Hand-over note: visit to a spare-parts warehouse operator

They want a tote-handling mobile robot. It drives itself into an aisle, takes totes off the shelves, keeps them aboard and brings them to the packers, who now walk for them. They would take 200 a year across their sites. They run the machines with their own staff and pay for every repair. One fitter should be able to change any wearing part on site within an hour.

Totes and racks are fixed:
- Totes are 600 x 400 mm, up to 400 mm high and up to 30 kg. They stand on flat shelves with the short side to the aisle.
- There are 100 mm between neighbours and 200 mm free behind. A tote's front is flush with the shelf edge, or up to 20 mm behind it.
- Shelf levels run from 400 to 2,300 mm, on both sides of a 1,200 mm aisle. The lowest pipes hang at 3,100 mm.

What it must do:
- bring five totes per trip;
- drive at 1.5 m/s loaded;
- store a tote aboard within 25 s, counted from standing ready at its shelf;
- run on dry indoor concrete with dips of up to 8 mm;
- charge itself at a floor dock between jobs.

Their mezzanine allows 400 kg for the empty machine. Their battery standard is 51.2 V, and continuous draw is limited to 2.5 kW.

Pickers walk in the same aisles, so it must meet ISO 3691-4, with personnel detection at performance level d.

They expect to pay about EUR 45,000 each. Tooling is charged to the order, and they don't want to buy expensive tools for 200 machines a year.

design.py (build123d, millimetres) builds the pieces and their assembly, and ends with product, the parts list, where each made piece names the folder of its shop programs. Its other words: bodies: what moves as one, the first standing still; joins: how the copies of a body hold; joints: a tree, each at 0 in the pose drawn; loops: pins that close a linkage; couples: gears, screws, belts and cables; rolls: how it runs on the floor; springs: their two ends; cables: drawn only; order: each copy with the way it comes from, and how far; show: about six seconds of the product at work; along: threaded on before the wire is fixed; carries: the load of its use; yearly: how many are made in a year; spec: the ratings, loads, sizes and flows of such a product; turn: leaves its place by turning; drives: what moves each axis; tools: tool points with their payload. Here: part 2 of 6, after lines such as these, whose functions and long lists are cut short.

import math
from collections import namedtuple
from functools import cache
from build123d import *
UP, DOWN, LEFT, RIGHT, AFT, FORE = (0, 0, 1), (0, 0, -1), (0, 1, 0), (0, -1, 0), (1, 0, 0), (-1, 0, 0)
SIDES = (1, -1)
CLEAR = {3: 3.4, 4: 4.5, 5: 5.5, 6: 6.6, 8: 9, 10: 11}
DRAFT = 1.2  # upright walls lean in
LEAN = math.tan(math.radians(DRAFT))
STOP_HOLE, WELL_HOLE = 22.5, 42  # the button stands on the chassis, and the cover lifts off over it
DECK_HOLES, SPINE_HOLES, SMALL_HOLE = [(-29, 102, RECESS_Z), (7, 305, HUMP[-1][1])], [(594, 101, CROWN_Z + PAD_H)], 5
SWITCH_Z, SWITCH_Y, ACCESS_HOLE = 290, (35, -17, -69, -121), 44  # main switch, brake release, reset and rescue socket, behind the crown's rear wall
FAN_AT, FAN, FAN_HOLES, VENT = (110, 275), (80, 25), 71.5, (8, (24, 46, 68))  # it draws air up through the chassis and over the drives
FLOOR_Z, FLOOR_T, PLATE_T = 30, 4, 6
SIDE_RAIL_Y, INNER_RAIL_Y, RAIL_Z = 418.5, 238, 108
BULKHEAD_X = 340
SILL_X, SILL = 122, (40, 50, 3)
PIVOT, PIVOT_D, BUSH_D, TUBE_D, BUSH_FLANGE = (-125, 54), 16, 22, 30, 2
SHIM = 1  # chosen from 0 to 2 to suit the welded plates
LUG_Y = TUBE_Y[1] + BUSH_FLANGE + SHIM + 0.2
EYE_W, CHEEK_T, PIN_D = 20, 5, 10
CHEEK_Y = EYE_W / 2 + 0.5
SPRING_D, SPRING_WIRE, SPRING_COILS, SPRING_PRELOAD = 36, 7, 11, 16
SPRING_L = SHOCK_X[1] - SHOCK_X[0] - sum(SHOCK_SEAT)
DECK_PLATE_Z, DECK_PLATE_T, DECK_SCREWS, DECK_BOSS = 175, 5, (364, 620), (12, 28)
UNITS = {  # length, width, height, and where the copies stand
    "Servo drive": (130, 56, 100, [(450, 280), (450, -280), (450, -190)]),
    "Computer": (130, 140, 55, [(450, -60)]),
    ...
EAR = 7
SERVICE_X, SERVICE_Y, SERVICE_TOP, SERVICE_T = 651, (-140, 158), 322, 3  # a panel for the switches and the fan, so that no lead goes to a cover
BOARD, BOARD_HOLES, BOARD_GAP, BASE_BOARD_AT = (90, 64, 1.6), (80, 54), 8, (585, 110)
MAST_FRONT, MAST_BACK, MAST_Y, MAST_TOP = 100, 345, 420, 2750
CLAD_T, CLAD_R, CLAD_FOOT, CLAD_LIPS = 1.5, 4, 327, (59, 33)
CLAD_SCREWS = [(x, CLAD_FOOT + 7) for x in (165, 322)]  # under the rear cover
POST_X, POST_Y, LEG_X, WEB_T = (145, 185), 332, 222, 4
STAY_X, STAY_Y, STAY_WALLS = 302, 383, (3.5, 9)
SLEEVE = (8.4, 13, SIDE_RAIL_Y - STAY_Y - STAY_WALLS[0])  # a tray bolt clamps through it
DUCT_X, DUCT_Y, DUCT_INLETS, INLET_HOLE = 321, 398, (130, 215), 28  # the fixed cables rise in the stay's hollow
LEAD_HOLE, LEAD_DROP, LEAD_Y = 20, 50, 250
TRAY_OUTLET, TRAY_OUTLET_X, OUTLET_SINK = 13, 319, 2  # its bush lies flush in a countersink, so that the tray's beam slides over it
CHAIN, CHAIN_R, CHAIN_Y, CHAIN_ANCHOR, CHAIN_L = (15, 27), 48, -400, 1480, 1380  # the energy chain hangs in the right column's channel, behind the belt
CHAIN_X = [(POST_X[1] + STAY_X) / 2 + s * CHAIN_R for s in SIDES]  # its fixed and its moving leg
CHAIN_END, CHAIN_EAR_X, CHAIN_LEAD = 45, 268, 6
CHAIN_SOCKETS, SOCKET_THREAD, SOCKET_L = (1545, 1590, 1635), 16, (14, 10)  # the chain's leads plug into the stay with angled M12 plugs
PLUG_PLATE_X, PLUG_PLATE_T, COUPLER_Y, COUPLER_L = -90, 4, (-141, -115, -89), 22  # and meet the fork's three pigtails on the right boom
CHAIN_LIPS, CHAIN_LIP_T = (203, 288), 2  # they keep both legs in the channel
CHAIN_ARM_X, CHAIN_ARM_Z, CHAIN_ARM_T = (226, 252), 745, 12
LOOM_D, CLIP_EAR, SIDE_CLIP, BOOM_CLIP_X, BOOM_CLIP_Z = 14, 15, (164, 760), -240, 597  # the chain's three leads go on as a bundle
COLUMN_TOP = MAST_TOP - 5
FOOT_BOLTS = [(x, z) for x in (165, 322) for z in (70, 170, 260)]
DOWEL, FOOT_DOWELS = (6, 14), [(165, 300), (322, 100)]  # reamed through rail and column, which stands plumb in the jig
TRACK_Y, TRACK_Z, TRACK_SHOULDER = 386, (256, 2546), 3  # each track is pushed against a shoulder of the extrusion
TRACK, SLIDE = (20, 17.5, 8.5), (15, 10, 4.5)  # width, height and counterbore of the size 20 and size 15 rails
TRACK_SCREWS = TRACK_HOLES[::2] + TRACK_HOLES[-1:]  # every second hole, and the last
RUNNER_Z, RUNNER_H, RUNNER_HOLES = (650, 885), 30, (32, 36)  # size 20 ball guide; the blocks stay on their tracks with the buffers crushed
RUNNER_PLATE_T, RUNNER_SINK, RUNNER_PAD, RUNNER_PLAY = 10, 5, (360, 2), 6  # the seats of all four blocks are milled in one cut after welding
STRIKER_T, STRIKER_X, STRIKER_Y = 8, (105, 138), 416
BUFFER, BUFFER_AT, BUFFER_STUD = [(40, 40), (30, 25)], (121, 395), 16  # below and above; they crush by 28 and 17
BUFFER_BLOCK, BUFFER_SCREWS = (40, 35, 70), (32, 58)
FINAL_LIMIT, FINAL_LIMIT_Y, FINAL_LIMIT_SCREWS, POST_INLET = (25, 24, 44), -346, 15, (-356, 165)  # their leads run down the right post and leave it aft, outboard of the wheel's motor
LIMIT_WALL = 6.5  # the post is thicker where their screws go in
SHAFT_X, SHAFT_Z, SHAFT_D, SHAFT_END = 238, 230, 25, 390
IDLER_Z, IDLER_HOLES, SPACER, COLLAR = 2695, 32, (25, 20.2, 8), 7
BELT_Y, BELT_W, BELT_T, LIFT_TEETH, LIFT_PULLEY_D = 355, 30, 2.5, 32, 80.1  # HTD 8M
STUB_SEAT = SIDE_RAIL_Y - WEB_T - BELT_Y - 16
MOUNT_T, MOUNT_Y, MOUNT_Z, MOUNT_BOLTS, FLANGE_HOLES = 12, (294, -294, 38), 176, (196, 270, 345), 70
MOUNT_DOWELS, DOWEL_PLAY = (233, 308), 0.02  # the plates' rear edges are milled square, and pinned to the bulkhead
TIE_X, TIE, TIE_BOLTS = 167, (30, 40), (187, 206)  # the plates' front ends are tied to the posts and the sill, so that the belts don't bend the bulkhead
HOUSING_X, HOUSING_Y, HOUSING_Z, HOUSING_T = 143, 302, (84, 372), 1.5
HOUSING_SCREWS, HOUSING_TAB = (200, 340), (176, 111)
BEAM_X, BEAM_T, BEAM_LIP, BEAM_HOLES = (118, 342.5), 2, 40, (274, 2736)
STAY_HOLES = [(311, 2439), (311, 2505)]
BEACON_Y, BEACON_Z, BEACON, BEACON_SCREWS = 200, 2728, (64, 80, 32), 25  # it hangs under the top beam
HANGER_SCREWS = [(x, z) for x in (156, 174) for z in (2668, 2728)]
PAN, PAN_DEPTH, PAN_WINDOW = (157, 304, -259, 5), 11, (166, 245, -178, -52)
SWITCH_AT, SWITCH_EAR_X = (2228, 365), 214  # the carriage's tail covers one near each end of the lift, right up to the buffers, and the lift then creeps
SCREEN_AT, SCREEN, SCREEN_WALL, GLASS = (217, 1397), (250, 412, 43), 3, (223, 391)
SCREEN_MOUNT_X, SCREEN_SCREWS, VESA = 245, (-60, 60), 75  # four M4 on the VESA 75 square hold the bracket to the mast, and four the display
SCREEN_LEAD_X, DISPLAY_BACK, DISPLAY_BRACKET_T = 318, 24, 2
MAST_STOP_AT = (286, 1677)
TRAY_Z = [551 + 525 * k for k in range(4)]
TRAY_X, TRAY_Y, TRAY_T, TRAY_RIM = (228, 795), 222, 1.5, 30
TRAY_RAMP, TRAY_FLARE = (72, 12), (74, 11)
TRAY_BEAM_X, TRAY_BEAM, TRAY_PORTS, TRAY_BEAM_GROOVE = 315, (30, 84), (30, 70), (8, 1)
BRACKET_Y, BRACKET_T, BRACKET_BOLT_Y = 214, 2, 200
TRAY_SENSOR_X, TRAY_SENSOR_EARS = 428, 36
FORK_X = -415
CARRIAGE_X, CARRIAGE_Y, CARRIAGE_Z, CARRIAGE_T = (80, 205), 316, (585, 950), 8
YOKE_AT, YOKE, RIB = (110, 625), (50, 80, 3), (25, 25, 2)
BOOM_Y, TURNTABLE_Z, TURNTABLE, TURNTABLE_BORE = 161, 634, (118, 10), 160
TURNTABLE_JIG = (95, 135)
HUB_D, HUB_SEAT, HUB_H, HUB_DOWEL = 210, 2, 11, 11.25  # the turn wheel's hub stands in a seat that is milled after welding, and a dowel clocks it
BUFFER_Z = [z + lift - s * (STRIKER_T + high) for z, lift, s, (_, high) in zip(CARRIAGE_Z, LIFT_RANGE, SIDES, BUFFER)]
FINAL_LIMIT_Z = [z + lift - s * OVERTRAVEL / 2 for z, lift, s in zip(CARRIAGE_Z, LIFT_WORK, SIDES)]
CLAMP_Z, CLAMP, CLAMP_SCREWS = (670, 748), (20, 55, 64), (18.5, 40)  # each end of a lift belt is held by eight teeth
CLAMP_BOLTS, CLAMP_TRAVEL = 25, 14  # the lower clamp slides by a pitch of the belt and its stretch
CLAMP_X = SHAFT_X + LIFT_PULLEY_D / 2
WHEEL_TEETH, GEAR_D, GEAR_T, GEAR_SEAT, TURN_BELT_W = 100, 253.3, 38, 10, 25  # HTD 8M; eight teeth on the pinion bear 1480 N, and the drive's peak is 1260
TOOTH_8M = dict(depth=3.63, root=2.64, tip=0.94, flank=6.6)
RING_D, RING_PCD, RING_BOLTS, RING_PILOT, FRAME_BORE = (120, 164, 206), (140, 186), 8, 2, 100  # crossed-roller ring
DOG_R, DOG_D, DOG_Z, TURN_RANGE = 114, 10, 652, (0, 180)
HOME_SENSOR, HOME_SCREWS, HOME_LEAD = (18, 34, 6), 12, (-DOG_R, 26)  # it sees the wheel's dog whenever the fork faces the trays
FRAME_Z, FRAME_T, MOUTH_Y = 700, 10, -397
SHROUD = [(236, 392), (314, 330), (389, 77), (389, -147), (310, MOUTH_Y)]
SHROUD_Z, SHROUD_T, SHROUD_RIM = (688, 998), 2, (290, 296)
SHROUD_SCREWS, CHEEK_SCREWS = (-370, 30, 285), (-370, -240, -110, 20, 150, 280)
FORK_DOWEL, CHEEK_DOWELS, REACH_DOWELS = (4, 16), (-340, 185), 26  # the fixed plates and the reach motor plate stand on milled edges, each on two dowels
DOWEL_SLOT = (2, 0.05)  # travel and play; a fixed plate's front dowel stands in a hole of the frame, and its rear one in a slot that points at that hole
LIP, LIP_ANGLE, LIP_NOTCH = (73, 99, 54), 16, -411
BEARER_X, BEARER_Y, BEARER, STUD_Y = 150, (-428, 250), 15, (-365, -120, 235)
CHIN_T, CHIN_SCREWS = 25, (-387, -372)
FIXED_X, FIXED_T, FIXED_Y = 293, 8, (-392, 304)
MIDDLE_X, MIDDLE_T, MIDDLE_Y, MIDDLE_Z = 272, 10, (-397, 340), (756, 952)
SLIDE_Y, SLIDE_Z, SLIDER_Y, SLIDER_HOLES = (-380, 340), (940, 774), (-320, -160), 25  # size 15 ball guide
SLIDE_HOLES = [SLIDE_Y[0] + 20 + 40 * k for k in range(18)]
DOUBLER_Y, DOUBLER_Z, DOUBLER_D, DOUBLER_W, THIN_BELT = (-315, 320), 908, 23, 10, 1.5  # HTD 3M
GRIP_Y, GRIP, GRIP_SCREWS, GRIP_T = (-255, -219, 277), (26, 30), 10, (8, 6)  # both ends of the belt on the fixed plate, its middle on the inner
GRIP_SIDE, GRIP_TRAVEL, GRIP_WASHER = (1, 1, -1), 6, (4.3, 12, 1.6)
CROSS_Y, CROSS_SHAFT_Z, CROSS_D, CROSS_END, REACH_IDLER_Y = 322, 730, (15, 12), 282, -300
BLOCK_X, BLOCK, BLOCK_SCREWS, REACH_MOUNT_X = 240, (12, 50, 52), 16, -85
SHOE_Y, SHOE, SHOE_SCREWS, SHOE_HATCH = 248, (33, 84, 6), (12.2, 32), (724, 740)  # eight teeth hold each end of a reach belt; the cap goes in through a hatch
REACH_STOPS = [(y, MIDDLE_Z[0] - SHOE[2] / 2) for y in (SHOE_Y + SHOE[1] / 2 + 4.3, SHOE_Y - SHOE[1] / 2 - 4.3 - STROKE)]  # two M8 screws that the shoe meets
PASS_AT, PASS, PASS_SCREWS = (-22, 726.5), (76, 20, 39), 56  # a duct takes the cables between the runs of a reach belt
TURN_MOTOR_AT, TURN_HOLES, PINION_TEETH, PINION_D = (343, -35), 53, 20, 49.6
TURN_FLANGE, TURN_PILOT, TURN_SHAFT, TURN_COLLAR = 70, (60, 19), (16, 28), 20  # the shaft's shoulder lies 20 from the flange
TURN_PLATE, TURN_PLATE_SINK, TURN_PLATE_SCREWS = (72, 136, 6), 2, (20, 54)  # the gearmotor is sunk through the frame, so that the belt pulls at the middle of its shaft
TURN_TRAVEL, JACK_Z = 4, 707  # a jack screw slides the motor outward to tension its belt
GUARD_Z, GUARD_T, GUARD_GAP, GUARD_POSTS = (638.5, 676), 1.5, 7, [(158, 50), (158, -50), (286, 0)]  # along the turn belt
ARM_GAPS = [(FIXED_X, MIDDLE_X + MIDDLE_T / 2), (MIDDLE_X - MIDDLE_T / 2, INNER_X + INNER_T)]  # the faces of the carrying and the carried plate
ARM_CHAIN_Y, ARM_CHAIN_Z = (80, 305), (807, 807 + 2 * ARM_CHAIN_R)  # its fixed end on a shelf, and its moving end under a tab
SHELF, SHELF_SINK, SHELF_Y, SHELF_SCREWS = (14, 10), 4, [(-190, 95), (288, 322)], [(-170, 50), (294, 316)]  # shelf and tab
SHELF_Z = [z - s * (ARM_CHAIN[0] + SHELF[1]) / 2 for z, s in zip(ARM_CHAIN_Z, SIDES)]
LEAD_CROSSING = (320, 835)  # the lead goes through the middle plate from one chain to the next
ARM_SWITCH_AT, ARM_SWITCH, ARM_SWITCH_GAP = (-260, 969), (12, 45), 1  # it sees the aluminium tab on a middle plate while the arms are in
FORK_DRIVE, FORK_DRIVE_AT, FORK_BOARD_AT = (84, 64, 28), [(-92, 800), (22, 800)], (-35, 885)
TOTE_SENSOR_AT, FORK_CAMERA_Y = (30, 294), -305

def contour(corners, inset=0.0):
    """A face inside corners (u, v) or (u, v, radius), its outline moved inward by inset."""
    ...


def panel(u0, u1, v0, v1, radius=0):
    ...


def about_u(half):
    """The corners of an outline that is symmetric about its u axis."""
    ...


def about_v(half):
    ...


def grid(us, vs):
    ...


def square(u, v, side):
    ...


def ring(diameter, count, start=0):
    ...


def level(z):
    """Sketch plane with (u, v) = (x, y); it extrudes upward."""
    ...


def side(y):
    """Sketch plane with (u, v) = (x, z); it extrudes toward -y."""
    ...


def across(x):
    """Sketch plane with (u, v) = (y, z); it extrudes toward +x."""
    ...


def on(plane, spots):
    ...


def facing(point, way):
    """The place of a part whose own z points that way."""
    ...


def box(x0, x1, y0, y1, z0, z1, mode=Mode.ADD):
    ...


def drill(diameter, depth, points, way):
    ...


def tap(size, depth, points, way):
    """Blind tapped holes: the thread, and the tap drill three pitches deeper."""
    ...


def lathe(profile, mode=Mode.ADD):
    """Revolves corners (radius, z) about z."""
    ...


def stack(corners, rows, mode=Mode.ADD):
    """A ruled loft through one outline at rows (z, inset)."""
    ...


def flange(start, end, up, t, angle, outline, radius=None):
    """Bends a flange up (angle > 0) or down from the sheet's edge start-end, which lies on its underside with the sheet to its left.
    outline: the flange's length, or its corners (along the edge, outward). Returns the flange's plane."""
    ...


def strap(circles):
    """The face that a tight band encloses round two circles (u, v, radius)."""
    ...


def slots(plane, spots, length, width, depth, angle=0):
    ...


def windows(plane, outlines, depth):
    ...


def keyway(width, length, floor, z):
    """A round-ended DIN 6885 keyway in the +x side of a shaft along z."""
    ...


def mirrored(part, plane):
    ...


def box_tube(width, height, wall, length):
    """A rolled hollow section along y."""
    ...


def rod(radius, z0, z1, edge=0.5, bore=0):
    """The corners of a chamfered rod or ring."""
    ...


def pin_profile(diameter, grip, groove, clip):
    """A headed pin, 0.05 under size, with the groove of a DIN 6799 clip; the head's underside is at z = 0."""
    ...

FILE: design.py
CLEVIS_PIN = (PIN_D, 2 * (CHEEK_Y + CHEEK_T) + SHIM + 0.2, 8, 1)
PIVOT_PIN = (PIVOT_D, LUG_Y + PLATE_T - INNER_RAIL_Y + SHIM + 0.2, 12, 1.3)


def make_clevis_pin():
    with BuildPart() as pin:
        lathe(pin_profile(*CLEVIS_PIN))
    return pin.part


def make_pivot_pin():
    with BuildPart() as pin:
        lathe(pin_profile(*PIVOT_PIN))
    return pin.part


def make_strut_spring():
    """89 N/mm; as fitted it presses its wheel down with 520 N, and the drive's own weight adds 150."""
    with BuildPart() as spring:
        lathe(panel(SPRING_D / 2 - SPRING_WIRE, SPRING_D / 2, 0, SPRING_L))
    return spring.part


def make_end_washer():
    with BuildPart() as washer:
        Cylinder(13, 3, align=(Align.CENTER, Align.CENTER, Align.MIN))
        Hole(CLEAR[8] / 2)
    return washer.part


def unit_screws(name):
    length, _, _, spots = UNITS[name]
    return [(x + s * (length / 2 + EAR), y) for x, y in spots for s in SIDES]


def board_screws(u, v):
    return grid((u - BOARD_HOLES[0] / 2, u + BOARD_HOLES[0] / 2), (v - BOARD_HOLES[1] / 2, v + BOARD_HOLES[1] / 2))


def deck_screws():
    return grid(DECK_SCREWS, [s * (INNER_RAIL_Y + PLATE_T + DECK_BOSS[0] / 2) for s in SIDES])


def service_screws():
    return grid([SERVICE_X - 15], (-95, 9, FAN_AT[0]))


def make_electronics_plate():
    with BuildPart() as plate:
        extrude(contour(about_u([(SERVICE_X - 3, 165, 10), (634, 195, 20), (634, 265, 20), (600, 315, 20), (BULKHEAD_X + 12, 315, 10)])), DECK_PLATE_T)
        drill(CLEAR[5], DECK_PLATE_T, on(Plane.XY, deck_screws()), UP)
        drill(4, DECK_PLATE_T, on(Plane.XY, [spot for name in UNITS for spot in unit_screws(name)] + service_screws()), UP)
        drill(3, DECK_PLATE_T, on(Plane.XY, board_screws(*BASE_BOARD_AT)), UP)
    return plate.part


def make_service_panel():
    """It stands on the electronics plate; the battery's small leads come through its window."""
    t, (y0, y1), face = SERVICE_T, SERVICE_Y, across(SERVICE_X - SERVICE_T)
    low = DECK_PLATE_Z + DECK_PLATE_T + 2 * t
    with BuildPart() as sheet:
        extrude(face * contour([(y0, low), (y1, low), (y1, SERVICE_TOP, 8), (y0, SERVICE_TOP, 8)]), t)
        flange((SERVICE_X, y1, low), (SERVICE_X, y0, low), FORE, t, 90, 16)
        windows(face, [panel(-110, 45, 203, 250, 15)], t)
        drill(STOP_HOLE, t, on(face, grid(SWITCH_Y, [SWITCH_Z])), AFT)
        drill(FAN[0] - 3, t, on(face, [FAN_AT]), AFT)
        drill(CLEAR[4], t, on(face, square(*FAN_AT, FAN_HOLES)), AFT)
        drill(CLEAR[4], t, on(level(low - t), service_screws()), DOWN)
    return sheet.part


def make_battery_pad():
    with BuildPart() as pad:
        extrude(contour(panel(-150, 150, -14, 14, 5)), 12)
    return pad.part


def make_io_board():
    with BuildPart() as board:
        extrude(contour(panel(-BOARD[0] / 2, BOARD[0] / 2, -BOARD[1] / 2, BOARD[1] / 2)), BOARD[2])
        drill(3.2, BOARD[2], on(Plane.XY, board_screws(0, 0)), UP)
    return board.part


# ======== Mast
def column_section():
    """The left column's extrusion: a post that carries the track, a channel for the belt and the chain, and a stay for the trays."""
    (x0, x1), y, (wall, back), (front, rear), lip = POST_X, SIDE_RAIL_Y, STAY_WALLS, CHAIN_LIPS, STAY_Y + CHAIN_LIP_T
    seat, h = TRACK_Y - TRACK[0] / 2, TRACK_SHOULDER
    outline = [(x0, POST_Y, 2), (LEG_X, POST_Y, 1), (LEG_X, POST_Y + WEB_T, 1), (x1, POST_Y + WEB_T, 1), (x1, STAY_Y, 1), (front, STAY_Y, 0.8), (front, lip, 0.8), (x1, lip, 1),
               (x1, y - WEB_T, 2), (STAY_X, y - WEB_T, 2), (STAY_X, lip, 1), (rear, lip, 0.8), (rear, STAY_Y, 0.8), (BULKHEAD_X, STAY_Y, 2), (BULKHEAD_X, y, 2), (x0, y, 2),
               (x0, seat, 0.5), (x0 - h, seat, 0.5), (x0 - h, seat - h, 0.5), (x0, seat - h, 0.5)]
    post = [(x0 + LIMIT_WALL, POST_Y + 7, 1), (x1 - wall, POST_Y + 7, 2), (x1 - wall, y - back, 2), (x0 + 8, y - back, 2), (x0 + 8, TRACK_Y - 9, 2), (x0 + wall, TRACK_Y - 16, 2),
            (x0 + wall, 10 - FINAL_LIMIT_Y, 2), (x0 + LIMIT_WALL, 6 - FINAL_LIMIT_Y, 2)]
    stay = panel(STAY_X + wall, BULKHEAD_X - wall, STAY_Y + wall, y - back, 2)
    return outline, [post, stay]


def tray_bolts():
    return [(TRAY_BEAM_X, z - TRAY_T - drop) for z in TRAY_Z for drop in TRAY_PORTS]


def stub_screws():
    return square(SHAFT_X, IDLER_Z, IDLER_HOLES)


def tray_outlets():
    """One for each tray's sensor, and the top one for the beacon."""
    return grid([TRAY_OUTLET_X], [z - TRAY_T - LEAD_DROP for z in TRAY_Z] + [BEACON_Z])


def tie_bolts():
    return grid([TIE_X], TIE_BOLTS)


def buffer_screws():
    return [(BUFFER_AT[1], z - s * drop) for z, s in zip(BUFFER_Z, SIDES) for drop in BUFFER_SCREWS]


def final_limit_screws():
    return [(FINAL_LIMIT_Y, z + s * FINAL_LIMIT_SCREWS) for z in FINAL_LIMIT_Z for s in SIDES]


def anchor_screws():
    return [(CHAIN_EAR_X, CHAIN_ANCHOR + s * 12) for s in SIDES]


def switch_screws():
    return [(SWITCH_EAR_X, z + s * 18) for z in SWITCH_AT for s in SIDES]


def screen_mount_screws():
    return square(SCREEN_MOUNT_X, SCREEN_AT[1], VESA)


def column():
    outline, hollows = column_section()
    outer, front = side(SIDE_RAIL_Y), across(POST_X[0])
    with BuildPart() as post:
        extrude(level(FLOOR_Z) * contour(outline), COLUMN_TOP - FLOOR_Z)
        windows(level(FLOOR_Z), hollows, COLUMN_TOP)
        drill(8, 10, on(outer, FOOT_BOLTS), RIGHT)
        drill(CLEAR[8], 40, on(outer, tray_bolts()), RIGHT)
        drill(SLEEVE[1] + 0.5, 10, on(outer, tray_bolts()), RIGHT)
        drill(4, 10, on(outer, CLAD_SCREWS), RIGHT)
        drill(SHAFT_D + 3, WEB_T, on(outer, [(SHAFT_X, SHAFT_Z)]), RIGHT)  # a half shaft is drawn back into it to free the gearmotor
        drill(INLET_HOLE, 4, on(side(STAY_Y), grid([DUCT_X], DUCT_INLETS)), LEFT)
        drill(CLEAR[6], WEB_T, on(outer, stub_screws()), RIGHT)
        drill(DOWEL[0], 10, on(outer, FOOT_DOWELS), RIGHT)
        drill(5, 9, on(front, [(TRACK_Y, z) for z in TRACK_SCREWS]), AFT)
        drill(8, 9, on(front, buffer_screws()), AFT)
        drill(5, 7, on(side(POST_Y), HANGER_SCREWS), LEFT)
        drill(8, 7, on(side(POST_Y), tie_bolts()), LEFT)
    return post.part


def make_left_column():
    with BuildPart() as post:
        add(column())
        drill(4, WEB_T, on(side(POST_Y), switch_screws()), LEFT)
        drill(TRAY_OUTLET, 4, on(side(STAY_Y), tray_outlets()), LEFT)
        drill(CLEAR[6], 4, on(side(STAY_Y), STAY_HOLES), LEFT)
        with Locations(*(facing(spot, LEFT) for spot in on(side(STAY_Y), tray_outlets()))):
            Cone(TRAY_OUTLET / 2 + OUTLET_SINK, TRAY_OUTLET / 2, OUTLET_SINK, align=(Align.CENTER, Align.CENTER, Align.MIN), mode=Mode.SUBTRACT)
    return post.part


def screen_side_holes(y, depth, screw, lead):
    drill(screw, depth, on(side(y), screen_mount_screws() + anchor_screws()), LEFT)
    drill(STOP_HOLE, depth, on(side(y), [MAST_STOP_AT]), LEFT)
    drill(*lead, on(side(y), [(SCREEN_LEAD_X, SCREEN_AT[1])]), LEFT)


def stay_outlets():
    """The sockets of the chain's leads, and last the way to the stop button."""
    return grid([-DUCT_Y], (*CHAIN_SOCKETS, MAST_STOP_AT[1]))


def make_right_column():
    with BuildPart() as post:
        add(column().mirror(Plane.XZ))
        screen_side_holes(-SIDE_RAIL_Y, WEB_T, 4, (LEAD_HOLE, STAY_WALLS[1] + 1))
        drill(4, LIMIT_WALL, on(across(POST_X[0]), final_limit_screws()), AFT)
        drill(10, LIMIT_WALL, on(across(POST_X[0]), grid([FINAL_LIMIT_Y], FINAL_LIMIT_Z)), AFT)
        drill(LEAD_HOLE, 4, on(across(POST_X[1]), [POST_INLET]), FORE)
        drill(LEAD_HOLE, 4, on(across(BULKHEAD_X), stay_outlets()), FORE)  # the drill and the tap reach the stay's front wall through these
        drill(SOCKET_THREAD, 4, on(across(STAY_X), stay_outlets()[:-1]), AFT)
        drill(LEAD_HOLE, 4, on(across(STAY_X), stay_outlets()[-1:]), AFT)
    return post.part


def buffer_holes():
    return [(-BUFFER_BLOCK[0], 0, -drop) for drop in BUFFER_SCREWS]


BUFFER_GRIP = 22


def make_buffer_block():
    """x = 0 is the face that bears on the column, z = 0 the buffer's seat."""
    (deep, wide, high), spots = BUFFER_BLOCK, buffer_holes()
    with BuildPart() as block:
        box(-deep, 0, -wide / 2, wide / 2, -high, 0)
        drill(CLEAR[8], deep, spots, AFT)
        drill(14, deep - BUFFER_GRIP, spots, AFT)
        tap(8, BUFFER_STUD + 2, [(BUFFER_AT[0] - POST_X[0], 0, 0)], DOWN)
    return block.part


def make_left_cladding():
    """Half of the tray bolts and stub screws sit in clearance holes, so that it comes off a mast that stays tight."""
    t, top, bend = CLAD_T, MAST_TOP - 1, CLAD_T + CLAD_R
    x0, x1 = MAST_FRONT + bend, MAST_BACK - bend
    with BuildPart() as skin_sheet:
        extrude(side(MAST_Y) * contour(panel(x0, x1, CLAD_FOOT, top)), t)
        flange((x0, MAST_Y, top), (x0, MAST_Y, CLAD_FOOT), RIGHT, t, 90, panel(0, top - CLAD_FOOT, 0, CLAD_LIPS[0] - bend), CLAD_R)
        flange((x1, MAST_Y, CLAD_FOOT), (x1, MAST_Y, top), RIGHT, t, 90, panel(0, top - CLAD_FOOT, 0, CLAD_LIPS[1] - bend), CLAD_R)
        for spots, size in ((tray_bolts(), 8), (stub_screws(), 6)):
            drill(CLEAR[size] + 0.4, t, on(side(MAST_Y), spots[1::2]), RIGHT)
            drill(BUTTON_HEAD[size][0] + 1.5, t, on(side(MAST_Y), spots[::2]), RIGHT)
        drill(CLEAR[4] + 0.5, t, on(side(MAST_Y), CLAD_SCREWS), RIGHT)
    return skin_sheet.part


def make_right_cladding():
    with BuildPart() as skin_sheet:
        add(make_left_cladding().mirror(Plane.XZ))
        screen_side_holes(-MAST_Y, CLAD_T, CLEAR[4] + 0.5, (LEAD_HOLE + 1.5, CLAD_T))
    return skin_sheet.part


def beacon_screws():
    return [(BEACON_Y + s * BEACON_SCREWS, BEACON_Z) for s in SIDES]


def make_top_beam():
    t, y, z = BEAM_T, SIDE_RAIL_Y - 2, MAST_TOP - BEAM_T
    x0, x1 = BEAM_X[0] + 2 * t, BEAM_X[1] - 2 * t
    with BuildPart() as beam:
        extrude(level(z) * contour(panel(x0, x1, -y, y)), t)
        flange((x0, y, z), (x0, -y, z), UP, t, -90, BEAM_LIP - 2 * t)
        flange((x1, -y, z), (x1, y, z), UP, t, -90, BEAM_LIP - 2 * t)
        windows(level(z), [panel(*PAN, 2)], t)
        drill(SMALL_HOLE, t, on(across(BEAM_X[0]), grid((BEAM_HOLES[0], -BEAM_HOLES[0]), BEAM_HOLES[1:])), AFT)
        drill(CLEAR[4], t, on(across(BEAM_X[1]), beacon_screws()), FORE)
    return beam.part


def make_antenna_pan():
    t, z = BEAM_T, MAST_TOP - BEAM_T - PAN_DEPTH
    x0, x1, y0, y1 = PAN[0] + t, PAN[1] - t, PAN[2] - 6, PAN[3] + 6
    with BuildPart() as pan:
        extrude(level(z) * contour(panel(x0, x1, y0, y1)), t)
        flange((x0, y1, z), (x0, y0, z), UP, t, 90, panel(0, y1 - y0, 0, PAN_DEPTH - 2 * t))
        flange((x1, y0, z), (x1, y1, z), UP, t, 90, panel(0, y1 - y0, 0, PAN_DEPTH - 2 * t))
        windows(level(z), [panel(*PAN_WINDOW, 2)], t)
    return pan.part


def make_beam_hanger():
    """Carries the top beam and the inner end of an idler's stub."""
    top, low, tail = MAST_TOP - BEAM_T, HANGER_SCREWS[0][1] - 11, SHAFT_X + 18
    with BuildPart() as plate:
        extrude(side(PLATE_T / 2) * contour([(POST_X[0] + 1, low, 5), (POST_X[1], low, 10), (tail, IDLER_Z - 16, 12), (tail, top), (POST_X[0] + 1, top)]), PLATE_T)
        drill(CLEAR[5] + 0.5, PLATE_T, on(side(PLATE_T / 2), HANGER_SCREWS), RIGHT)
        drill(CLEAR[8], PLATE_T, on(side(PLATE_T / 2), [(SHAFT_X, IDLER_Z)]), RIGHT)
    return plate.part


def make_cross_housing():
    t, (low, top), y = HOUSING_T, HOUSING_Z, HOUSING_Y
    notch, high = y - INNER_RAIL_Y + 26, top - 2 * t - low
    with BuildPart() as hood:
        extrude(level(top - t) * contour([(HOUSING_X + 2 * t, -y), (BULKHEAD_X + PLATE_T, -y, 3), (BULKHEAD_X + PLATE_T, y, 3), (HOUSING_X + 2 * t, y)]), t)
        flange((HOUSING_X + 2 * t, y, top - t), (HOUSING_X + 2 * t, -y, top - t), UP, t, -90,
               [(0, 0), (2 * y, 0), (2 * y, high - 84, 3), (2 * y - notch, high - 84, 6), (2 * y - notch, high, 3), (notch, high, 3), (notch, high - 84, 6), (0, high - 84, 3)])
        drill(CLEAR[4], t, on(across(HOUSING_X), housing_screws()), AFT)
    return hood.part


def housing_screws():
    return grid(MOUNT_Y[:2], HOUSING_SCREWS) + [(s * HOUSING_TAB[0], HOUSING_TAB[1]) for s in SIDES]


def shaft_plate(hole, tie):
    face, front, top = side(MOUNT_T / 2), HOUSING_X + HOUSING_T, HOUSING_Z[1] - HOUSING_T
    with BuildPart() as plate:
        extrude(face * contour([(front, MOUNT_Z, 4), (BULKHEAD_X, MOUNT_Z), (BULKHEAD_X, top), (front, top, 4)]), MOUNT_T)
        windows(face, [panel(front + 32, BULKHEAD_X - 36, 298, top - 22, 20)], MOUNT_T)
        drill(40, MOUNT_T, on(face, [(SHAFT_X, SHAFT_Z)]), RIGHT)
        drill(hole, MOUNT_T, on(face, square(SHAFT_X, SHAFT_Z, FLANGE_HOLES)), RIGHT)
        drill(tie, MOUNT_T, on(face, tie_bolts()), RIGHT)
        tap(6, 17, [(BULKHEAD_X, 0, z) for z in MOUNT_BOLTS], FORE)
        drill(DOWEL[0] + DOWEL_PLAY, 11, [(BULKHEAD_X, 0, z) for z in MOUNT_DOWELS], FORE)
    return plate.part

def make_bearing_plate():
    with BuildPart() as plate:
        add(shaft_plate(10, CLEAR[8]))
        tap(4, 11, [(HOUSING_X + HOUSING_T, 0, z) for z in HOUSING_SCREWS], AFT)
    return plate.part


def make_lift_motor_plate():
    return shaft_plate(CLEAR[8], 8)


TIE_L = POST_Y - MOUNT_Y[0] - MOUNT_T / 2


def make_mount_tie():
    """Between a bearing plate and its post, under the carriage's lowest reach; it is faced to the gap of its own chassis."""
    wide, high = TIE
    with BuildPart() as block:
        box(TIE_X - wide / 2, TIE_X + wide / 2, -TIE_L / 2, TIE_L / 2, MOUNT_Z, MOUNT_Z + high)
        drill(CLEAR[8], TIE_L, on(side(TIE_L / 2), tie_bolts()), RIGHT)
    return block.part


def make_mount_leg():
    """From the sill up to the lift motor plate; it takes the gearmotor's torque."""
    face, sill, top, (x0, x1) = side(PLATE_T / 2), SILL_X + SILL[0] / 2, MOUNT_Z + TIE[1], (TIE_X - s * TIE[0] / 2 for s in SIDES)
    with BuildPart() as leg:
        extrude(face * contour([(sill, FLOOR_Z), (sill + 22, FLOOR_Z), (x1, 110, 40), (x1, top + 2, 8), (x0, top + 2, 8), (x0, 90, 20), (sill, FLOOR_Z + SILL[1] - 8)]), PLATE_T)
        drill(CLEAR[8], PLATE_T, on(face, tie_bolts()), RIGHT)
    return leg.part


LIFT_KEYS = [(17, 28), (BELT_Y + 8, 28)]  # middle and length


def make_lift_shaft():
    """One of two half shafts, which meet inside the gearmotor's hollow output."""
    with BuildPart() as shaft:
        lathe(rod(SHAFT_D / 2, 0.5, SHAFT_END, 1))
        for z, length in LIFT_KEYS:
            keyway(8, length, SHAFT_D / 2 - 4, z)
    return shaft.part


def stub_profile():
    end = SIDE_RAIL_Y - WEB_T - POST_Y - 0.3  # seats two 6004 bearings, a spacer and a collar
    return [(0, 0), (28.5, 0), (29, 0.5), (29, 13.5), (28.5, 14), (16, 14, 2), (16, STUB_SEAT - 7), (13, STUB_SEAT - 4), (13, STUB_SEAT), (10, STUB_SEAT), (10, end - 1), (9, end), (0, end)]


def make_idler_stub():
    with BuildPart() as stub:
        lathe(stub_profile())
        drill(6, 14, on(Plane.XY, square(0, 0, IDLER_HOLES)), UP)
        tap(8, 16, [(0, 0, stub_profile()[-1][1])], DOWN)
    return stub.part


def idler_profile():
    r, rim, half = LIFT_PULLEY_D / 2, LIFT_PULLEY_D / 2 + 5, BELT_W / 2 + 3
    seat = (42 - 0.02) / 2  # N7, for two 6004 bearings
    return about_u([(18.5, 4), (seat, 4), (seat, half - 0.5), (21.5, half), (rim, half), (rim, half - 2), (r, half - 2)])


def make_top_idler():
    with BuildPart() as idler:
        lathe(idler_profile())
    return idler.part


def idler_ring(length):
    with BuildPart() as spacer:
        lathe(rod(SPACER[0] / 2, -length / 2, length / 2, 0.3, SPACER[1] / 2))
    return spacer.part


def make_idler_spacer():
    return idler_ring(SPACER[2])


def make_idler_collar():
    return idler_ring(COLLAR)


def screen_body(inset):
    (w, h, depth), t = SCREEN, inset
    with BuildPart() as body:
        stack(panel(-w / 2, w / 2, -h / 2, h / 2, 22), [(-20, t - 20 * LEAN), (depth - t, t + (depth - t) * LEAN)])
        fillet(body.edges().group_by(Axis.Z)[-1], 4 - t)
    return body.part


def screen_screws(inset=0):
    """Points on the screen housing's sides and their outward directions; its z is the way that the glass looks."""
    z, lean = 10, math.radians(DRAFT)
    return [(Vector(s * (SCREEN[0] / 2 - inset - z * LEAN), v, z - inset * LEAN), (s * math.cos(lean), 0, math.sin(lean))) for s in SIDES for v in SCREEN_SCREWS]


def make_screen_housing():
    with BuildPart() as shell:
        add(screen_body(0))
        add(screen_body(SCREEN_WALL), mode=Mode.SUBTRACT)
        box(-200, 200, -300, 300, -30, 0, Mode.SUBTRACT)
        windows(level(SCREEN[2] - 5), [panel(-GLASS[0] / 2 - 0.5, GLASS[0] / 2 + 0.5, -GLASS[1] / 2 - 0.5, GLASS[1] / 2 + 0.5, 8.5)], 10)
        for point, way in screen_screws(-1):
            drill(CLEAR[4], SCREEN_WALL + 2, [point], tuple(-Vector(way)))
    return shell.part


CLINCH = (5.4, 0.9, 7.9, 2)  # shank and body of an M4 self-clinching nut


SCREEN_NEST = SCREEN_WALL + DISPLAY_BRACKET_T + 0.1  # from the housing's outside to the screen bracket


def make_screen_bracket():
    t, v, z = 2, 80, -1
    u = SCREEN[0] / 2 - SCREEN_NEST - (z + 2 * t) * LEAN - 2 * t
    with BuildPart() as bracket:
        extrude(level(z) * contour(panel(-u, u, -v, v)), t)
        flange((u, -v, z), (u, v, z), UP, t, 90 + DRAFT, 14)
        flange((-u, v, z), (-u, -v, z), UP, t, 90 + DRAFT, 14)
        drill(CLEAR[4], t, on(level(z), square(SCREEN_MOUNT_X - SCREEN_AT[0], 0, VESA)), UP)
        drill(LEAD_HOLE + 1, t, [(SCREEN_LEAD_X - SCREEN_AT[0], 0, z)], UP)
        for point, way in screen_screws():
            drill(CLINCH[0], 10, [point], tuple(-Vector(way)))
    return bracket.part


def make_display_bracket():
    """Screwed to the display's back; it nests between the housing and the screen bracket, where the side screws take its weight."""
    t, v, z = DISPLAY_BRACKET_T, 80, DISPLAY_BACK - DISPLAY_BRACKET_T
    u = SCREEN[0] / 2 - SCREEN_WALL - 0.05 - (z - t) * LEAN - 2 * t
    with BuildPart() as bracket:
        extrude(level(z) * contour(panel(-u, u, -v, v)), t)
        flange((u, -v, z), (u, v, z), UP, t, DRAFT - 90, 17)
        flange((-u, v, z), (-u, -v, z), UP, t, DRAFT - 90, 17)
        drill(CLEAR[4], t, on(level(z), square(0, 0, VESA)), UP)
        drill(LEAD_HOLE + 4, t, [(SCREEN_LEAD_X - SCREEN_AT[0], 0, z)], UP)
        for point, way in screen_screws():
            drill(CLEAR[4], 8, [point], tuple(-Vector(way)))
    return bracket.part


# ======== Trays; z = 0 is the top of the tray's floor
def make_tray():
    t, (x0, x1), wall = TRAY_T, TRAY_X, TRAY_RIM - TRAY_T
    y, end, gap = TRAY_Y - 2 * t, x1 - 2 * t, 3
    with BuildPart() as tray:
        extrude(level(-t) * contour(about_u([(x0 - gap, y - gap), (x0, y - gap), (x0, y), (end - gap, y), (end - gap, y - gap), (end, y - gap)])), t)
        flange((end, gap - y, -t), (end, y - gap, -t), UP, t, 90, wall)
        flange((x0 - gap, y - gap, -t), (x0 - gap, gap - y, -t), UP, t, -TRAY_RAMP[1], TRAY_RAMP[0] - gap)
        run = end - gap - x0
        for s in SIDES:
            a, b = ((end - gap, y, -t), (x0, y, -t)) if s > 0 else ((x0, -y, -t), (end - gap, -y, -t))
            flange(a, b, UP, t, 90, panel(0, run, 0, wall))
            low, high = (x0, s * TRAY_Y, t + gap), (x0, s * TRAY_Y, TRAY_RIM)
            flange(*((high, low) if s > 0 else (low, high)), (0, -s, 0), t, -TRAY_FLARE[1], TRAY_FLARE[0])
        windows(side(TRAY_Y + 1), [panel(TRAY_SENSOR_X - 28, TRAY_SENSOR_X + 28, 9, TRAY_RIM + 5, 3)], t + 2)
        drill(CLEAR[3], t, on(side(TRAY_Y), tray_sensor_screws()), RIGHT)
    return tray.part


def tray_sensor_screws():
    return [(TRAY_SENSOR_X + s * TRAY_SENSOR_EARS, 17) for s in SIDES]


def tray_beam_section():
    """Outline, hollow and screw ports, with v = 0 at the top."""
    (w, h), wall = TRAY_BEAM, 2.5
    u = w / 2 - wall
    ribs = [corner for drop in TRAY_PORTS for corner in ((u, -drop + 6, 1), (-6.5, -drop + 6, 4), (-6.5, -drop - 6, 4), (u, -drop - 6, 1))]
    half, deep = TRAY_BEAM_GROOVE[0] / 2, TRAY_BEAM_GROOVE[1]
    grooves = [(half, 0), (half, -deep), (-half, -deep), (-half, 0)], [(-w / 2, half - w / 2), (deep - w / 2, half - w / 2), (deep - w / 2, -half - w / 2), (-w / 2, -half - w / 2)]
    top, front = ([(*corner, 0.4) for corner in groove] for groove in grooves)
    return [(-w / 2, -h, 2), (w / 2, -h, 2), (w / 2, 0, 2), *top, (-w / 2, 0, 2), *front], [(-u, -wall, 1), (u, -wall, 1), *ribs, (u, wall - h, 1), (-u, wall - h, 1)], [(0, -drop) for drop in TRAY_PORTS]


def make_tray_beam():
    outline, hollow, ports = tray_beam_section()
    with BuildPart() as beam:
        extrude(side(STAY_Y) * contour(outline), 2 * STAY_Y)
        windows(side(STAY_Y), [hollow], 2 * STAY_Y)
        drill(6.8, 2 * STAY_Y, on(side(STAY_Y), ports), RIGHT)
        for s in SIDES:
            drill(8, 26, on(side(s * STAY_Y), ports), (0, -s, 0))
        drill(6, TRAY_BEAM[0] - 8, [(TRAY_BEAM[0] / 2, s * BRACKET_BOLT_Y, v) for s in SIDES for _, v in ports], FORE)
        drill(LEAD_HOLE, 3, [(TRAY_BEAM[0] / 2, LEAD_Y, -LEAD_DROP)], FORE)
    return beam.part


def make_left_tray_bracket():
    t, y = BRACKET_T, BRACKET_Y
    x, top, low, tip = TRAY_BEAM_X + TRAY_BEAM[0] / 2 + 2 * t, -TRAY_T - 2 * t, -TRAY_T - TRAY_BEAM[1], 690
    with BuildPart() as bracket:
        extrude(side(y) * contour([(x, low), (x + 20, low, 10), (490, top - 15, 100), (565, top - 10, 100), (tip, top - 9, 3), (tip, top), (x + 5, top), (x + 5, top - 5), (x, top - 5)]), t)
        flange((tip, y, top), (x + 5, y, top), RIGHT, t, 90, 24)
        flange((x, y, top - 5), (x, y, low), RIGHT, t, 90, 28)
        drill(CLEAR[6], t, [(x - 2 * t, BRACKET_BOLT_Y, -TRAY_T - drop) for drop in TRAY_PORTS], AFT)
    return bracket.part


def make_right_tray_bracket():
    return mirrored(make_left_tray_bracket(), Plane.XZ)


# ======== Carriage: a steel weldment that runs on four ball blocks
def clamp_bolts(z):
    return [(CLAMP_X - CLAMP[0] / 2, z + s * CLAMP_BOLTS / 2) for s in SIDES]


def chain_arm_screws():
    return [(x + s * 6, CHAIN_ARM_Z) for x, s in zip(CHAIN_ARM_X, SIDES)]


def chain_end_screws():
    return [(CHAIN_Y + s * 5, CHAIN_ARM_Z) for s in SIDES]


def make_chain_arm():
    """Reaches from the right carriage side, between the runs of the belt, to the chain's moving end."""
    (x0, x1), root, tip, (y0, y1) = CHAIN_ARM_X, -CARRIAGE_Y - CARRIAGE_T, CHAIN_X[1] + CHAIN[0] / 2, (CHAIN_Y + s * 11 for s in SIDES)
    with BuildPart() as arm:
        extrude(level(CHAIN_ARM_Z - CHAIN_ARM_T / 2) * contour([(x0, root), (x1, root), (x1, y0 + 10, 20), (x0 + 8, y1, 10), (tip, y1), (tip, y0), (x0, y0, 6)]), CHAIN_ARM_T)
        tap(5, 13, on(side(root), chain_arm_screws()), RIGHT)
        tap(4, 9, on(across(tip), chain_end_screws()), AFT)
    return arm.part


def make_carriage_side():
    (x0, x1), (z0, z1), face = CARRIAGE_X, CARRIAGE_Z, side(CARRIAGE_T / 2)
    low, high, tail = CLAMP_Z[0] - 50, CLAMP_Z[1] + 32, CLAMP_X + 4
    with BuildPart() as plate:
        extrude(face * contour([(x0, z0 - 6, 3), (x1 - 10, z0 - 6, 10), (x1 + 20, low, 15), (tail, low, 6), (tail, high, 6), (x1 + 25, high, 15), (x1, high + 35, 15), (x1, z1, 3), (x0, z1, 3)]), CARRIAGE_T)
        drill(CLEAR[6], CARRIAGE_T, on(face, clamp_bolts(CLAMP_Z[1])), RIGHT)
        slots(face, [(CLAMP_X - CLAMP[0] / 2, CLAMP_Z[0])], CLAMP_BOLTS + CLAMP_TRAVEL, CLEAR[6], CARRIAGE_T, 90)
        drill(4, CARRIAGE_T, on(face, [(SIDE_CLIP[0] + CLIP_EAR, SIDE_CLIP[1])]), RIGHT)
        drill(CLEAR[5], CARRIAGE_T, on(face, chain_arm_screws()), RIGHT)
        drill(24, CARRIAGE_T, on(face, [YOKE_AT]), RIGHT)  # vents the yoke
    return plate.part


def runner_screws(s=1):
    return [(s * (TRACK_Y + u * RUNNER_HOLES[0] / 2), z + v * RUNNER_HOLES[1] / 2) for z in RUNNER_Z for u in SIDES for v in SIDES]


def runner_plate_holes():
    return [(0, y, z - sum(CARRIAGE_Z) / 2) for y, z in runner_screws()]


def make_runner_plate():
    """x = 0 is the face with the sunk screw heads, z = 0 its middle."""
    half, t, (pad, stock) = (CARRIAGE_Z[1] - CARRIAGE_Z[0]) / 2, RUNNER_PLATE_T, RUNNER_PAD
    with BuildPart() as plate:
        extrude(across(0) * contour(about_u([(TRACK_Y + 27, half, 3), (CARRIAGE_Y + CARRIAGE_T, half)])), t + stock)
        windows(across(0), [panel(TRACK_Y - 42, TRACK_Y + 12, -78, 78, 20)], t + stock)
        box(t, t + stock, pad, MAST_Y, -half, half, Mode.SUBTRACT)
        drill(RUNNER_PLAY, t, runner_plate_holes(), AFT)
        drill(10, RUNNER_SINK, runner_plate_holes(), AFT)
    return plate.part


def make_striker():
    """Welded on an end of a runner plate once that is faced; it covers a buffer, and is notched for the track."""
    (x0, x1), notch = STRIKER_X, (POST_X[0] - TRACK[1] - 2, TRACK_Y + TRACK[0] / 2 + 2)
    with BuildPart() as plate:
        extrude(contour([(x0, RUNNER_PAD[0] + 6, 2), (notch[0], RUNNER_PAD[0] + 6, 2), (*notch, 2), (x1, notch[1], 2), (x1, STRIKER_Y, 2), (x0, STRIKER_Y, 2)]), STRIKER_T / 2, both=True)
    return plate.part


def make_carriage_rib():
    return box_tube(*RIB, CARRIAGE_Z[1] - CARRIAGE_Z[0])


def make_home_flag():
    """The lift's height is measured to its tip when the encoder is set."""
    with BuildPart() as flag:
        extrude(across(0) * contour([(-7, 0), (7, 0), (7, 60, 2), (-7, 60, 2)]), 3)
    return flag.part


def make_yoke():
    return box_tube(*YOKE, 2 * CARRIAGE_Y)


def make_boom():
    (x, z), (w, h, wall), top, face = YOKE_AT, YOKE, TURNTABLE_Z - TURNTABLE[1], side(CARRIAGE_T / 2)
    back, tip = x + w / 2 + 6.5, FORK_X - TURNTABLE[0]
    with BuildPart() as plate:
        extrude(face * contour([(back, z - h / 2 - 13, 10), (back, z + h / 2 + 10, 10), (x - 22, z + h / 2 + 10, 10), (x - 72, top, 30), (tip, top, 3), (tip, top - 28, 10), (x - 160, z - h / 2 - 13, 200)]), CARRIAGE_T)
        windows(face, [panel(x - w / 2 - 0.2, x + w / 2 + 0.2, z - h / 2 - 0.2, z + h / 2 + 0.2, 2 * wall)], CARRIAGE_T)
        drill(4, CARRIAGE_T, on(face, [(BOOM_CLIP_X, BOOM_CLIP_Z + CLIP_EAR)]), RIGHT)
    return plate.part


def couplers():
    return grid(COUPLER_Y, [BOOM_CLIP_Z])


def make_plug_plate():
    root, tip, (z0, z1) = CARRIAGE_T / 2 - BOOM_Y, COUPLER_Y[-1] + 16, (BOOM_CLIP_Z - s * 16 for s in SIDES)
    with BuildPart() as plate:
        extrude(across(0) * contour([(root, z0), (tip, z0, 8), (tip, z1, 8), (root, z1)]), PLUG_PLATE_T)
        drill(SOCKET_THREAD, PLUG_PLATE_T, on(across(0), couplers()), AFT)
    return plate.part


def hub_screws():
    return ring(RING_PCD[1], RING_BOLTS)


def ring_screws():
    return ring(RING_PCD[1], RING_BOLTS, 180 / RING_BOLTS)


def hub_dowel():
    return ring(RING_PCD[1], 1, HUB_DOWEL)


def jig_holes():
    """They hold the turntable in the welding jig and on the mill."""
    return grid([s * TURNTABLE_JIG[0] for s in SIDES], [s * TURNTABLE_JIG[1] for s in SIDES])


def make_turntable():
    half, t = TURNTABLE
    with BuildPart() as plate:
        extrude(contour(panel(-half, half, -BOOM_Y - 10, BOOM_Y + 10, 12)), t)
        drill(TURNTABLE_BORE, t, [(0, 0, 0)], UP)
        drill(HUB_D + 0.1, HUB_SEAT, [(0, 0, t)], DOWN)
        drill(CLEAR[6], t, on(Plane.XY, hub_screws() + jig_holes()), UP)
        drill(DOWEL[0], t, on(Plane.XY, hub_dowel()), UP)
    return plate.part


def clamp_screws():
    return grid([s * CLAMP_SCREWS[0] for s in SIDES], [s * CLAMP_SCREWS[1] / 2 for s in SIDES])


CLAMP_GROOVE, CLAMP_GROOVES = (5, 3.4), [8 * k + 4 for k in range(-4, 4)]


def make_belt_block():
    """x = 0 is the grooved face that takes the belt's teeth, y = 0 the middle of the belt."""
    (deep, wide, high), foot = CLAMP, CARRIAGE_Y + CARRIAGE_T - BELT_Y
    with BuildPart() as block:
        box(-deep, 0, foot, foot + wide, -high / 2, high / 2)
        extrude([side(foot + wide) * strap([(CLAMP_GROOVE[0] / 2 - CLAMP_GROOVE[1], z, CLAMP_GROOVE[0] / 2), (5, z, CLAMP_GROOVE[0] / 2)]) for z in CLAMP_GROOVES], wide, dir=RIGHT, mode=Mode.SUBTRACT)
        drill(5, deep, on(across(0), clamp_screws()), FORE)
        tap(6, 12, [(x - CLAMP_X, foot, z) for x, z in clamp_bolts(0)], LEFT)
        drill(CLEAR[6], high, [(-deep / 2 - 2, 0, high / 2)], DOWN)
    return block.part


def make_belt_cap():
    with BuildPart() as cap:
        extrude(across(0) * contour(panel(-24, 24, -CLAMP[2] / 2, CLAMP[2] / 2, 3)), 8)
        drill(CLEAR[5], 8, on(across(0), clamp_screws()), AFT)
    return cap.part


def grooves(diameter, teeth, groove, depth):
    """The middles of a round-toothed pulley's grooves."""
    return ring(diameter - 2 * depth + groove, teeth)


def htd_teeth():
    """The corners of the turn wheel's outline: each groove has a round root, flanks that open outward, and rounded tips."""
    form, r = TOOTH_8M, GEAR_D / 2
    lean = math.radians(form["flank"])
    apex = r - form["depth"] + form["root"] - form["root"] / math.sin(lean)
    half = (r - apex) * math.tan(lean)
    groove = [(Vector(math.sqrt(r * r - half * half), s * half), form["tip"]) if s else (Vector(apex, 0), form["root"]) for s in (-1, 0, 1)]
    return [(*tuple(spot.rotate(Axis.Z, 360 * (k + 0.5) / WHEEL_TEETH))[:2], radius) for k in range(WHEEL_TEETH) for spot, radius in groove]


def turn_wheel_profile(stock):
    """The turned blank; the hub lifts the teeth, so that the belt's guard passes under them."""
    bore, hub, rim, seat, floor = RING_D[1] / 2 + 2, HUB_D / 2, GEAR_D / 2 + stock, (RING_D[2] + 0.05) / 2, GEAR_T - GEAR_SEAT
    return [(bore, 0), (hub - 0.8, 0), (hub, 0.8), (hub, HUB_H), (rim, HUB_H), (rim, GEAR_T), (seat + 1, GEAR_T), (seat, GEAR_T - 1), (seat, floor), (bore, floor)]


RING_SINK = 7


def make_turn_wheel():
    with BuildPart() as wheel:
        lathe(turn_wheel_profile(1))
        extrude(contour(htd_teeth()), GEAR_T, mode=Mode.INTERSECT)
        drill(CLEAR[6], GEAR_T, on(Plane.XY, ring_screws()), UP)
        drill(11, RING_SINK, on(Plane.XY, ring_screws()), UP)
        tap(6, 14, on(Plane.XY, hub_screws()), UP)
        drill(DOWEL[0] + 0.1, 9, on(Plane.XY, hub_dowel()), UP)
        drill(DOG_D, GEAR_T - HUB_H, [(0, -DOG_R, GEAR_T)], DOWN)
    return wheel.part


# ======== Fork
def dogs():
    """Two pins under the frame, which meet the pin in the turn wheel 5 degrees beyond each end of the range."""
    width = math.degrees(2 * math.asin(DOG_D / 2 / DOG_R))
    return [ring(2 * DOG_R, 1, -90 - end + way * (5 + width))[0] for end, way in zip(TURN_RANGE, SIDES)]


def cheek_screws():
    return grid([s * (FIXED_X + FIXED_T / 2) for s in SIDES], CHEEK_SCREWS)


def block_screws():
    return grid((BLOCK_X + BLOCK[0] / 2, -BLOCK_X - BLOCK[0] / 2, REACH_MOUNT_X + 5), [CROSS_Y + s * BLOCK_SCREWS for s in SIDES])


def cheek_dowels(ys=CHEEK_DOWELS):
    return grid([s * (FIXED_X + FIXED_T / 2) for s in SIDES], ys)


def reach_dowels():
    return [(REACH_MOUNT_X + 5, CROSS_Y + s * REACH_DOWELS) for s in SIDES]


def turn_plate_screws(x=0, y=0):
    return grid([x + s * TURN_PLATE_SCREWS[0] for s in SIDES], [y + s * TURN_PLATE_SCREWS[1] for s in SIDES])


def turn_plate_seat():
    """A way for the turn motor plate under the frame, open at the frame's edge."""
    (x, y), (length, width, _) = TURN_MOTOR_AT, TURN_PLATE
    return panel(x - length / 2 - TURN_TRAVEL, x + length, y - width / 2 - 0.4, y + width / 2 + 0.4, 10.5)


def studs():
    return grid([s * BEARER_X for s in SIDES], STUD_Y)


def chin_screws():
    return grid([s * (LIP[0] + 1 + CHIN_T / 2) for s in SIDES], CHIN_SCREWS)


def tote_sensor_screws():
    return [(TOTE_SENSOR_AT[0] + s * 32, TOTE_SENSOR_AT[1]) for s in SIDES]


def home_screws():
    return [(-DOG_R, s * HOME_SCREWS) for s in SIDES]


def fork_camera_screws():
    return [(s * 35, FORK_CAMERA_Y) for s in SIDES]


BELT_RUN = Vector(TURN_MOTOR_AT)
GUARD_TURN = Rot(0, 0, math.degrees(math.atan2(BELT_RUN.Y, BELT_RUN.X)))


def guard_posts():
    return [tuple((GUARD_TURN * Pos(spot)).position)[:2] for spot in GUARD_POSTS]


def make_belt_guard():
    """A pan under the turn belt, with a wall along each run; x points from the turn axis to the motor."""
    t, (z, top) = GUARD_T, GUARD_Z
    wheel, pinion = (d / 2 + BELT_T + GUARD_GAP for d in (GEAR_D, PINION_D))
    lean = math.asin((wheel - pinion) / BELT_RUN.length)
    (x0, y0), (x1, y1) = ((x, (wheel - x * math.sin(lean)) / math.cos(lean)) for x in (36, BELT_RUN.length + pinion))
    wall = top - z - 2 * t
    with BuildPart() as pan:
        extrude(level(z) * contour(about_u([(x1 + 3, y1 - 3), (x1, y1 - 3), (x1, y1), (x0, y0)])), t)
        drill(HUB_D + 10, t, [(0, 0, z)], UP)
        flange((x1, y1, z), (x0, y0, z), UP, t, 90, wall)
        flange((x0, -y0, z), (x1, -y1, z), UP, t, 90, wall)
        flange((x1 + 3, 3 - y1, z), (x1 + 3, y1 - 3, z), UP, t, 90, wall)
        drill(CLEAR[4], t, on(level(z), GUARD_POSTS), UP)
    return pan.part


def make_fork_frame():
    under, t, (x, y), room = level(FRAME_Z - FRAME_T), FRAME_T, TURN_MOTOR_AT, TURN_FLANGE / 2 + 1
    with BuildPart() as plate:
        extrude(under * contour(about_v([(*corner, 8) for corner in SHROUD] + [(LIP[0] - 6, MOUTH_Y, 8), (LIP[0] - 6, -350, 12)]), SHROUD_T + 1), t)
        for s in SIDES:
            windows(under, [panel(s * 178, s * 272, y0, y1, 25) for y0, y1 in ((-350, -170), (-115, 45), (90, 185))] + [panel(s * 22, s * 126, y0, y1, 25) for y0, y1 in ((-275, -140), (140, 258))], t)
            windows(under, [panel(s * 254, s * 289, SHOE_Y - SHOE[1] / 2, SHOE_Y + SHOE[1] / 2, 4)], t)
        drill(FRAME_BORE, t, on(under, [(0, 0)]), UP)
        drill(RING_D[1] + 0.1, RING_PILOT, on(under, [(0, 0)]), UP)
        drill(CLEAR[6], t, on(under, ring(RING_PCD[0], RING_BOLTS)), UP)
        drill(DOG_D, t, on(under, dogs()), UP)
        drill(CLEAR[4], t, on(under, cheek_screws() + chin_screws() + tote_sensor_screws() + fork_camera_screws()), UP)
        drill(CLEAR[5], t, on(under, block_screws() + studs()), UP)
        drill(4, t, on(under, guard_posts()), UP)
        drill(3, t, on(under, home_screws()), UP)
        drill(14, t, on(under, [HOME_LEAD]), UP)
        drill(FORK_DOWEL[0], t, on(under, reach_dowels()), UP)
        drill(FORK_DOWEL[0] + DOWEL_PLAY, t, on(under, cheek_dowels(CHEEK_DOWELS[:1])), UP)
        slots(under, cheek_dowels(CHEEK_DOWELS[1:]), DOWEL_SLOT[0], FORK_DOWEL[0] + DOWEL_SLOT[1], t, 90)
        windows(under, [panel(x - room - TURN_TRAVEL / 2, x + TURN_FLANGE, y - room, y + room, 5)], t)
        windows(under, [turn_plate_seat()], TURN_PLATE_SINK)
        drill(5, t, on(under, turn_plate_screws(x, y)), UP)
    return plate.part


def make_turn_motor_plate():
    """z = 0 is the face that the gearmotor stands on."""
    length, width, t = TURN_PLATE
    with BuildPart() as plate:
        extrude(level(-t) * contour(panel(-length / 2, length / 2, -width / 2, width / 2, 11)), t)
        drill(TURN_PILOT[0] + 0.3, t, [(0, 0, 0)], DOWN)
        drill(CLEAR[5], t, on(Plane.XY, square(0, 0, TURN_HOLES)), DOWN)
        slots(level(-t), turn_plate_screws(), TURN_TRAVEL, 6, t)
    return plate.part


def slider_screws(z):
    return [spot for y in SLIDER_Y for spot in square(y, z, SLIDER_HOLES)]


def grip_screws(y):
    return [(y, DOUBLER_Z + s * GRIP_SCREWS) for s in SIDES]


def fork_drive_screws():
    return [(y + s * (FORK_DRIVE[0] / 2 + EAR), z) for y, z in FORK_DRIVE_AT for s in SIDES]


def pass_screws():
    return [(PASS_AT[0] + s * PASS_SCREWS, PASS_AT[1]) for s in SIDES]


def make_cable_duct():
    """z = 0 is the outside of the fixed plate."""
    (length, width, reach), play, wall = PASS, 0.3, 2
    with BuildPart() as duct:
        extrude(contour(panel(-PASS_SCREWS - 6, PASS_SCREWS + 6, -14, 14, 8)), 3)
        extrude(strap([(s * length / 2, 0, width / 2 - play) for s in SIDES]), reach, dir=DOWN)
        slots(level(-reach), [(0, 0)], length, width - 2 * (play + wall), reach + 3)
        drill(CLEAR[3], 3, [(s * PASS_SCREWS, 0, 0) for s in SIDES], UP)
    return duct.part


def shelf_screws(end):
    """Of a shelf (end 0) or a tab (end 1)."""
    return grid(SHELF_SCREWS[end], [SHELF_Z[end]])


def chain_bar(end):
    """Along x, with z = 0 on its plate; the chain's end link is screwed to one side."""
    (wide, high), spots = SHELF, grid(SHELF_SCREWS[end], [0])
    with BuildPart() as bar:
        box(*SHELF_Y[end], -high / 2, high / 2, 0, wide)
        drill(CLEAR[3], wide, on(Plane.XY, spots), UP)
        drill(6, SHELF_SINK, on(level(wide), spots), DOWN)
        drill(3, high, [(ARM_CHAIN_Y[end], -high / 2, (ARM_GAPS[0][0] - ARM_GAPS[0][1]) / 2)], LEFT)
    return bar.part


def make_chain_shelf():
    return chain_bar(0)


def make_chain_tab():
    return chain_bar(1)


def make_fixed_plate():
    face, t, top = across(-FIXED_T / 2), FIXED_T, SHROUD_Z[1] - SHROUD_T
    with BuildPart() as plate:
        extrude(face * contour([(FIXED_Y[0], FRAME_Z), (FIXED_Y[1], FRAME_Z), (FIXED_Y[1], top, 2), (FIXED_Y[0], top, 2)]), t)
        windows(face, [panel(-350, -215, 775, 870, 25), panel(110, 260, 770, 850, 25), panel(SHOE_Y - SHOE[1] / 2 - 3, SHOE_Y + SHOE[1] / 2 + 3, *SHOE_HATCH, 3)], t)
        drill(6, t, on(face, [(TURN_MOTOR_AT[1], JACK_Z)]), AFT)
        drill(ARM_SWITCH[0], t, on(face, [ARM_SWITCH_AT]), AFT)
        drill(CLEAR[3], t, on(face, slider_screws(SLIDE_Z[0])), AFT)
        slots(face, grip_screws(GRIP_Y[0]) + grip_screws(GRIP_Y[1]), GRIP_TRAVEL - 2, 6, t)  # these time the arm and tension its belt
        drill(4, t, on(face, fork_drive_screws()), AFT)
        drill(8, t, on(face, REACH_STOPS), AFT)
        drill(3, t, on(face, board_screws(*FORK_BOARD_AT) + pass_screws() + shelf_screws(0)), AFT)
        slots(face, [(REACH_IDLER_Y, CROSS_SHAFT_Z)], 8, CLEAR[8], t)
        slots(face, [PASS_AT], *PASS[:2], t)
        tap(4, 12, [(0, y, FRAME_Z) for y in CHEEK_SCREWS], UP)
        drill(FORK_DOWEL[0], 10, [(0, y, FRAME_Z) for y in CHEEK_DOWELS], UP)
        tap(4, 10, [(0, y, top) for y in SHROUD_SCREWS], DOWN)
    return plate.part


IDLER_SEAT = DOUBLER_Z - DOUBLER_W / 2 - 3


def shoe_screws():
    return [SHOE_Y + s * 20 for s in SIDES]

def make_middle_plate():
    (y0, y1), (z0, z1), (front, rear), face, t = MIDDLE_Y, MIDDLE_Z, DOUBLER_Y, across(-MIDDLE_T / 2), MIDDLE_T
    with BuildPart() as plate:
        extrude(face * contour([(y0, z0, 3), (y1, z0, 3), (y1, IDLER_SEAT, 2), (rear - 17, IDLER_SEAT, 2), (rear - 17, z1, 2), (-251, z1, 2), (-251, 984, 2), (-291, 984, 2), (-291, z1, 2),
                                (front + 17, z1, 2), (front + 17, IDLER_SEAT, 2), (front - 17, IDLER_SEAT, 2), (front - 17, z1, 2), (y0, z1, 3)]), t)
        windows(face, [panel(y, y + 170, 815, 853, 18) for y in (-270, -80, 110)], t)
        drill(14, t, on(face, [LEAD_CROSSING]), AFT)
        drill(3, t, on(face, shelf_screws(0) + shelf_screws(1)), AFT)
        drill(3, t, on(face, [(y, SLIDE_Z[0]) for y in SLIDE_HOLES if min(abs(y - front), abs(y - rear)) > 25]), AFT)
        drill(CLEAR[3], t, on(face, slider_screws(SLIDE_Z[1])), AFT)
        tap(5, 11, [(0, y, IDLER_SEAT) for y in DOUBLER_Y], DOWN)
        tap(4, 11, [(0, y, z0) for y in shoe_screws()], UP)
    return plate.part
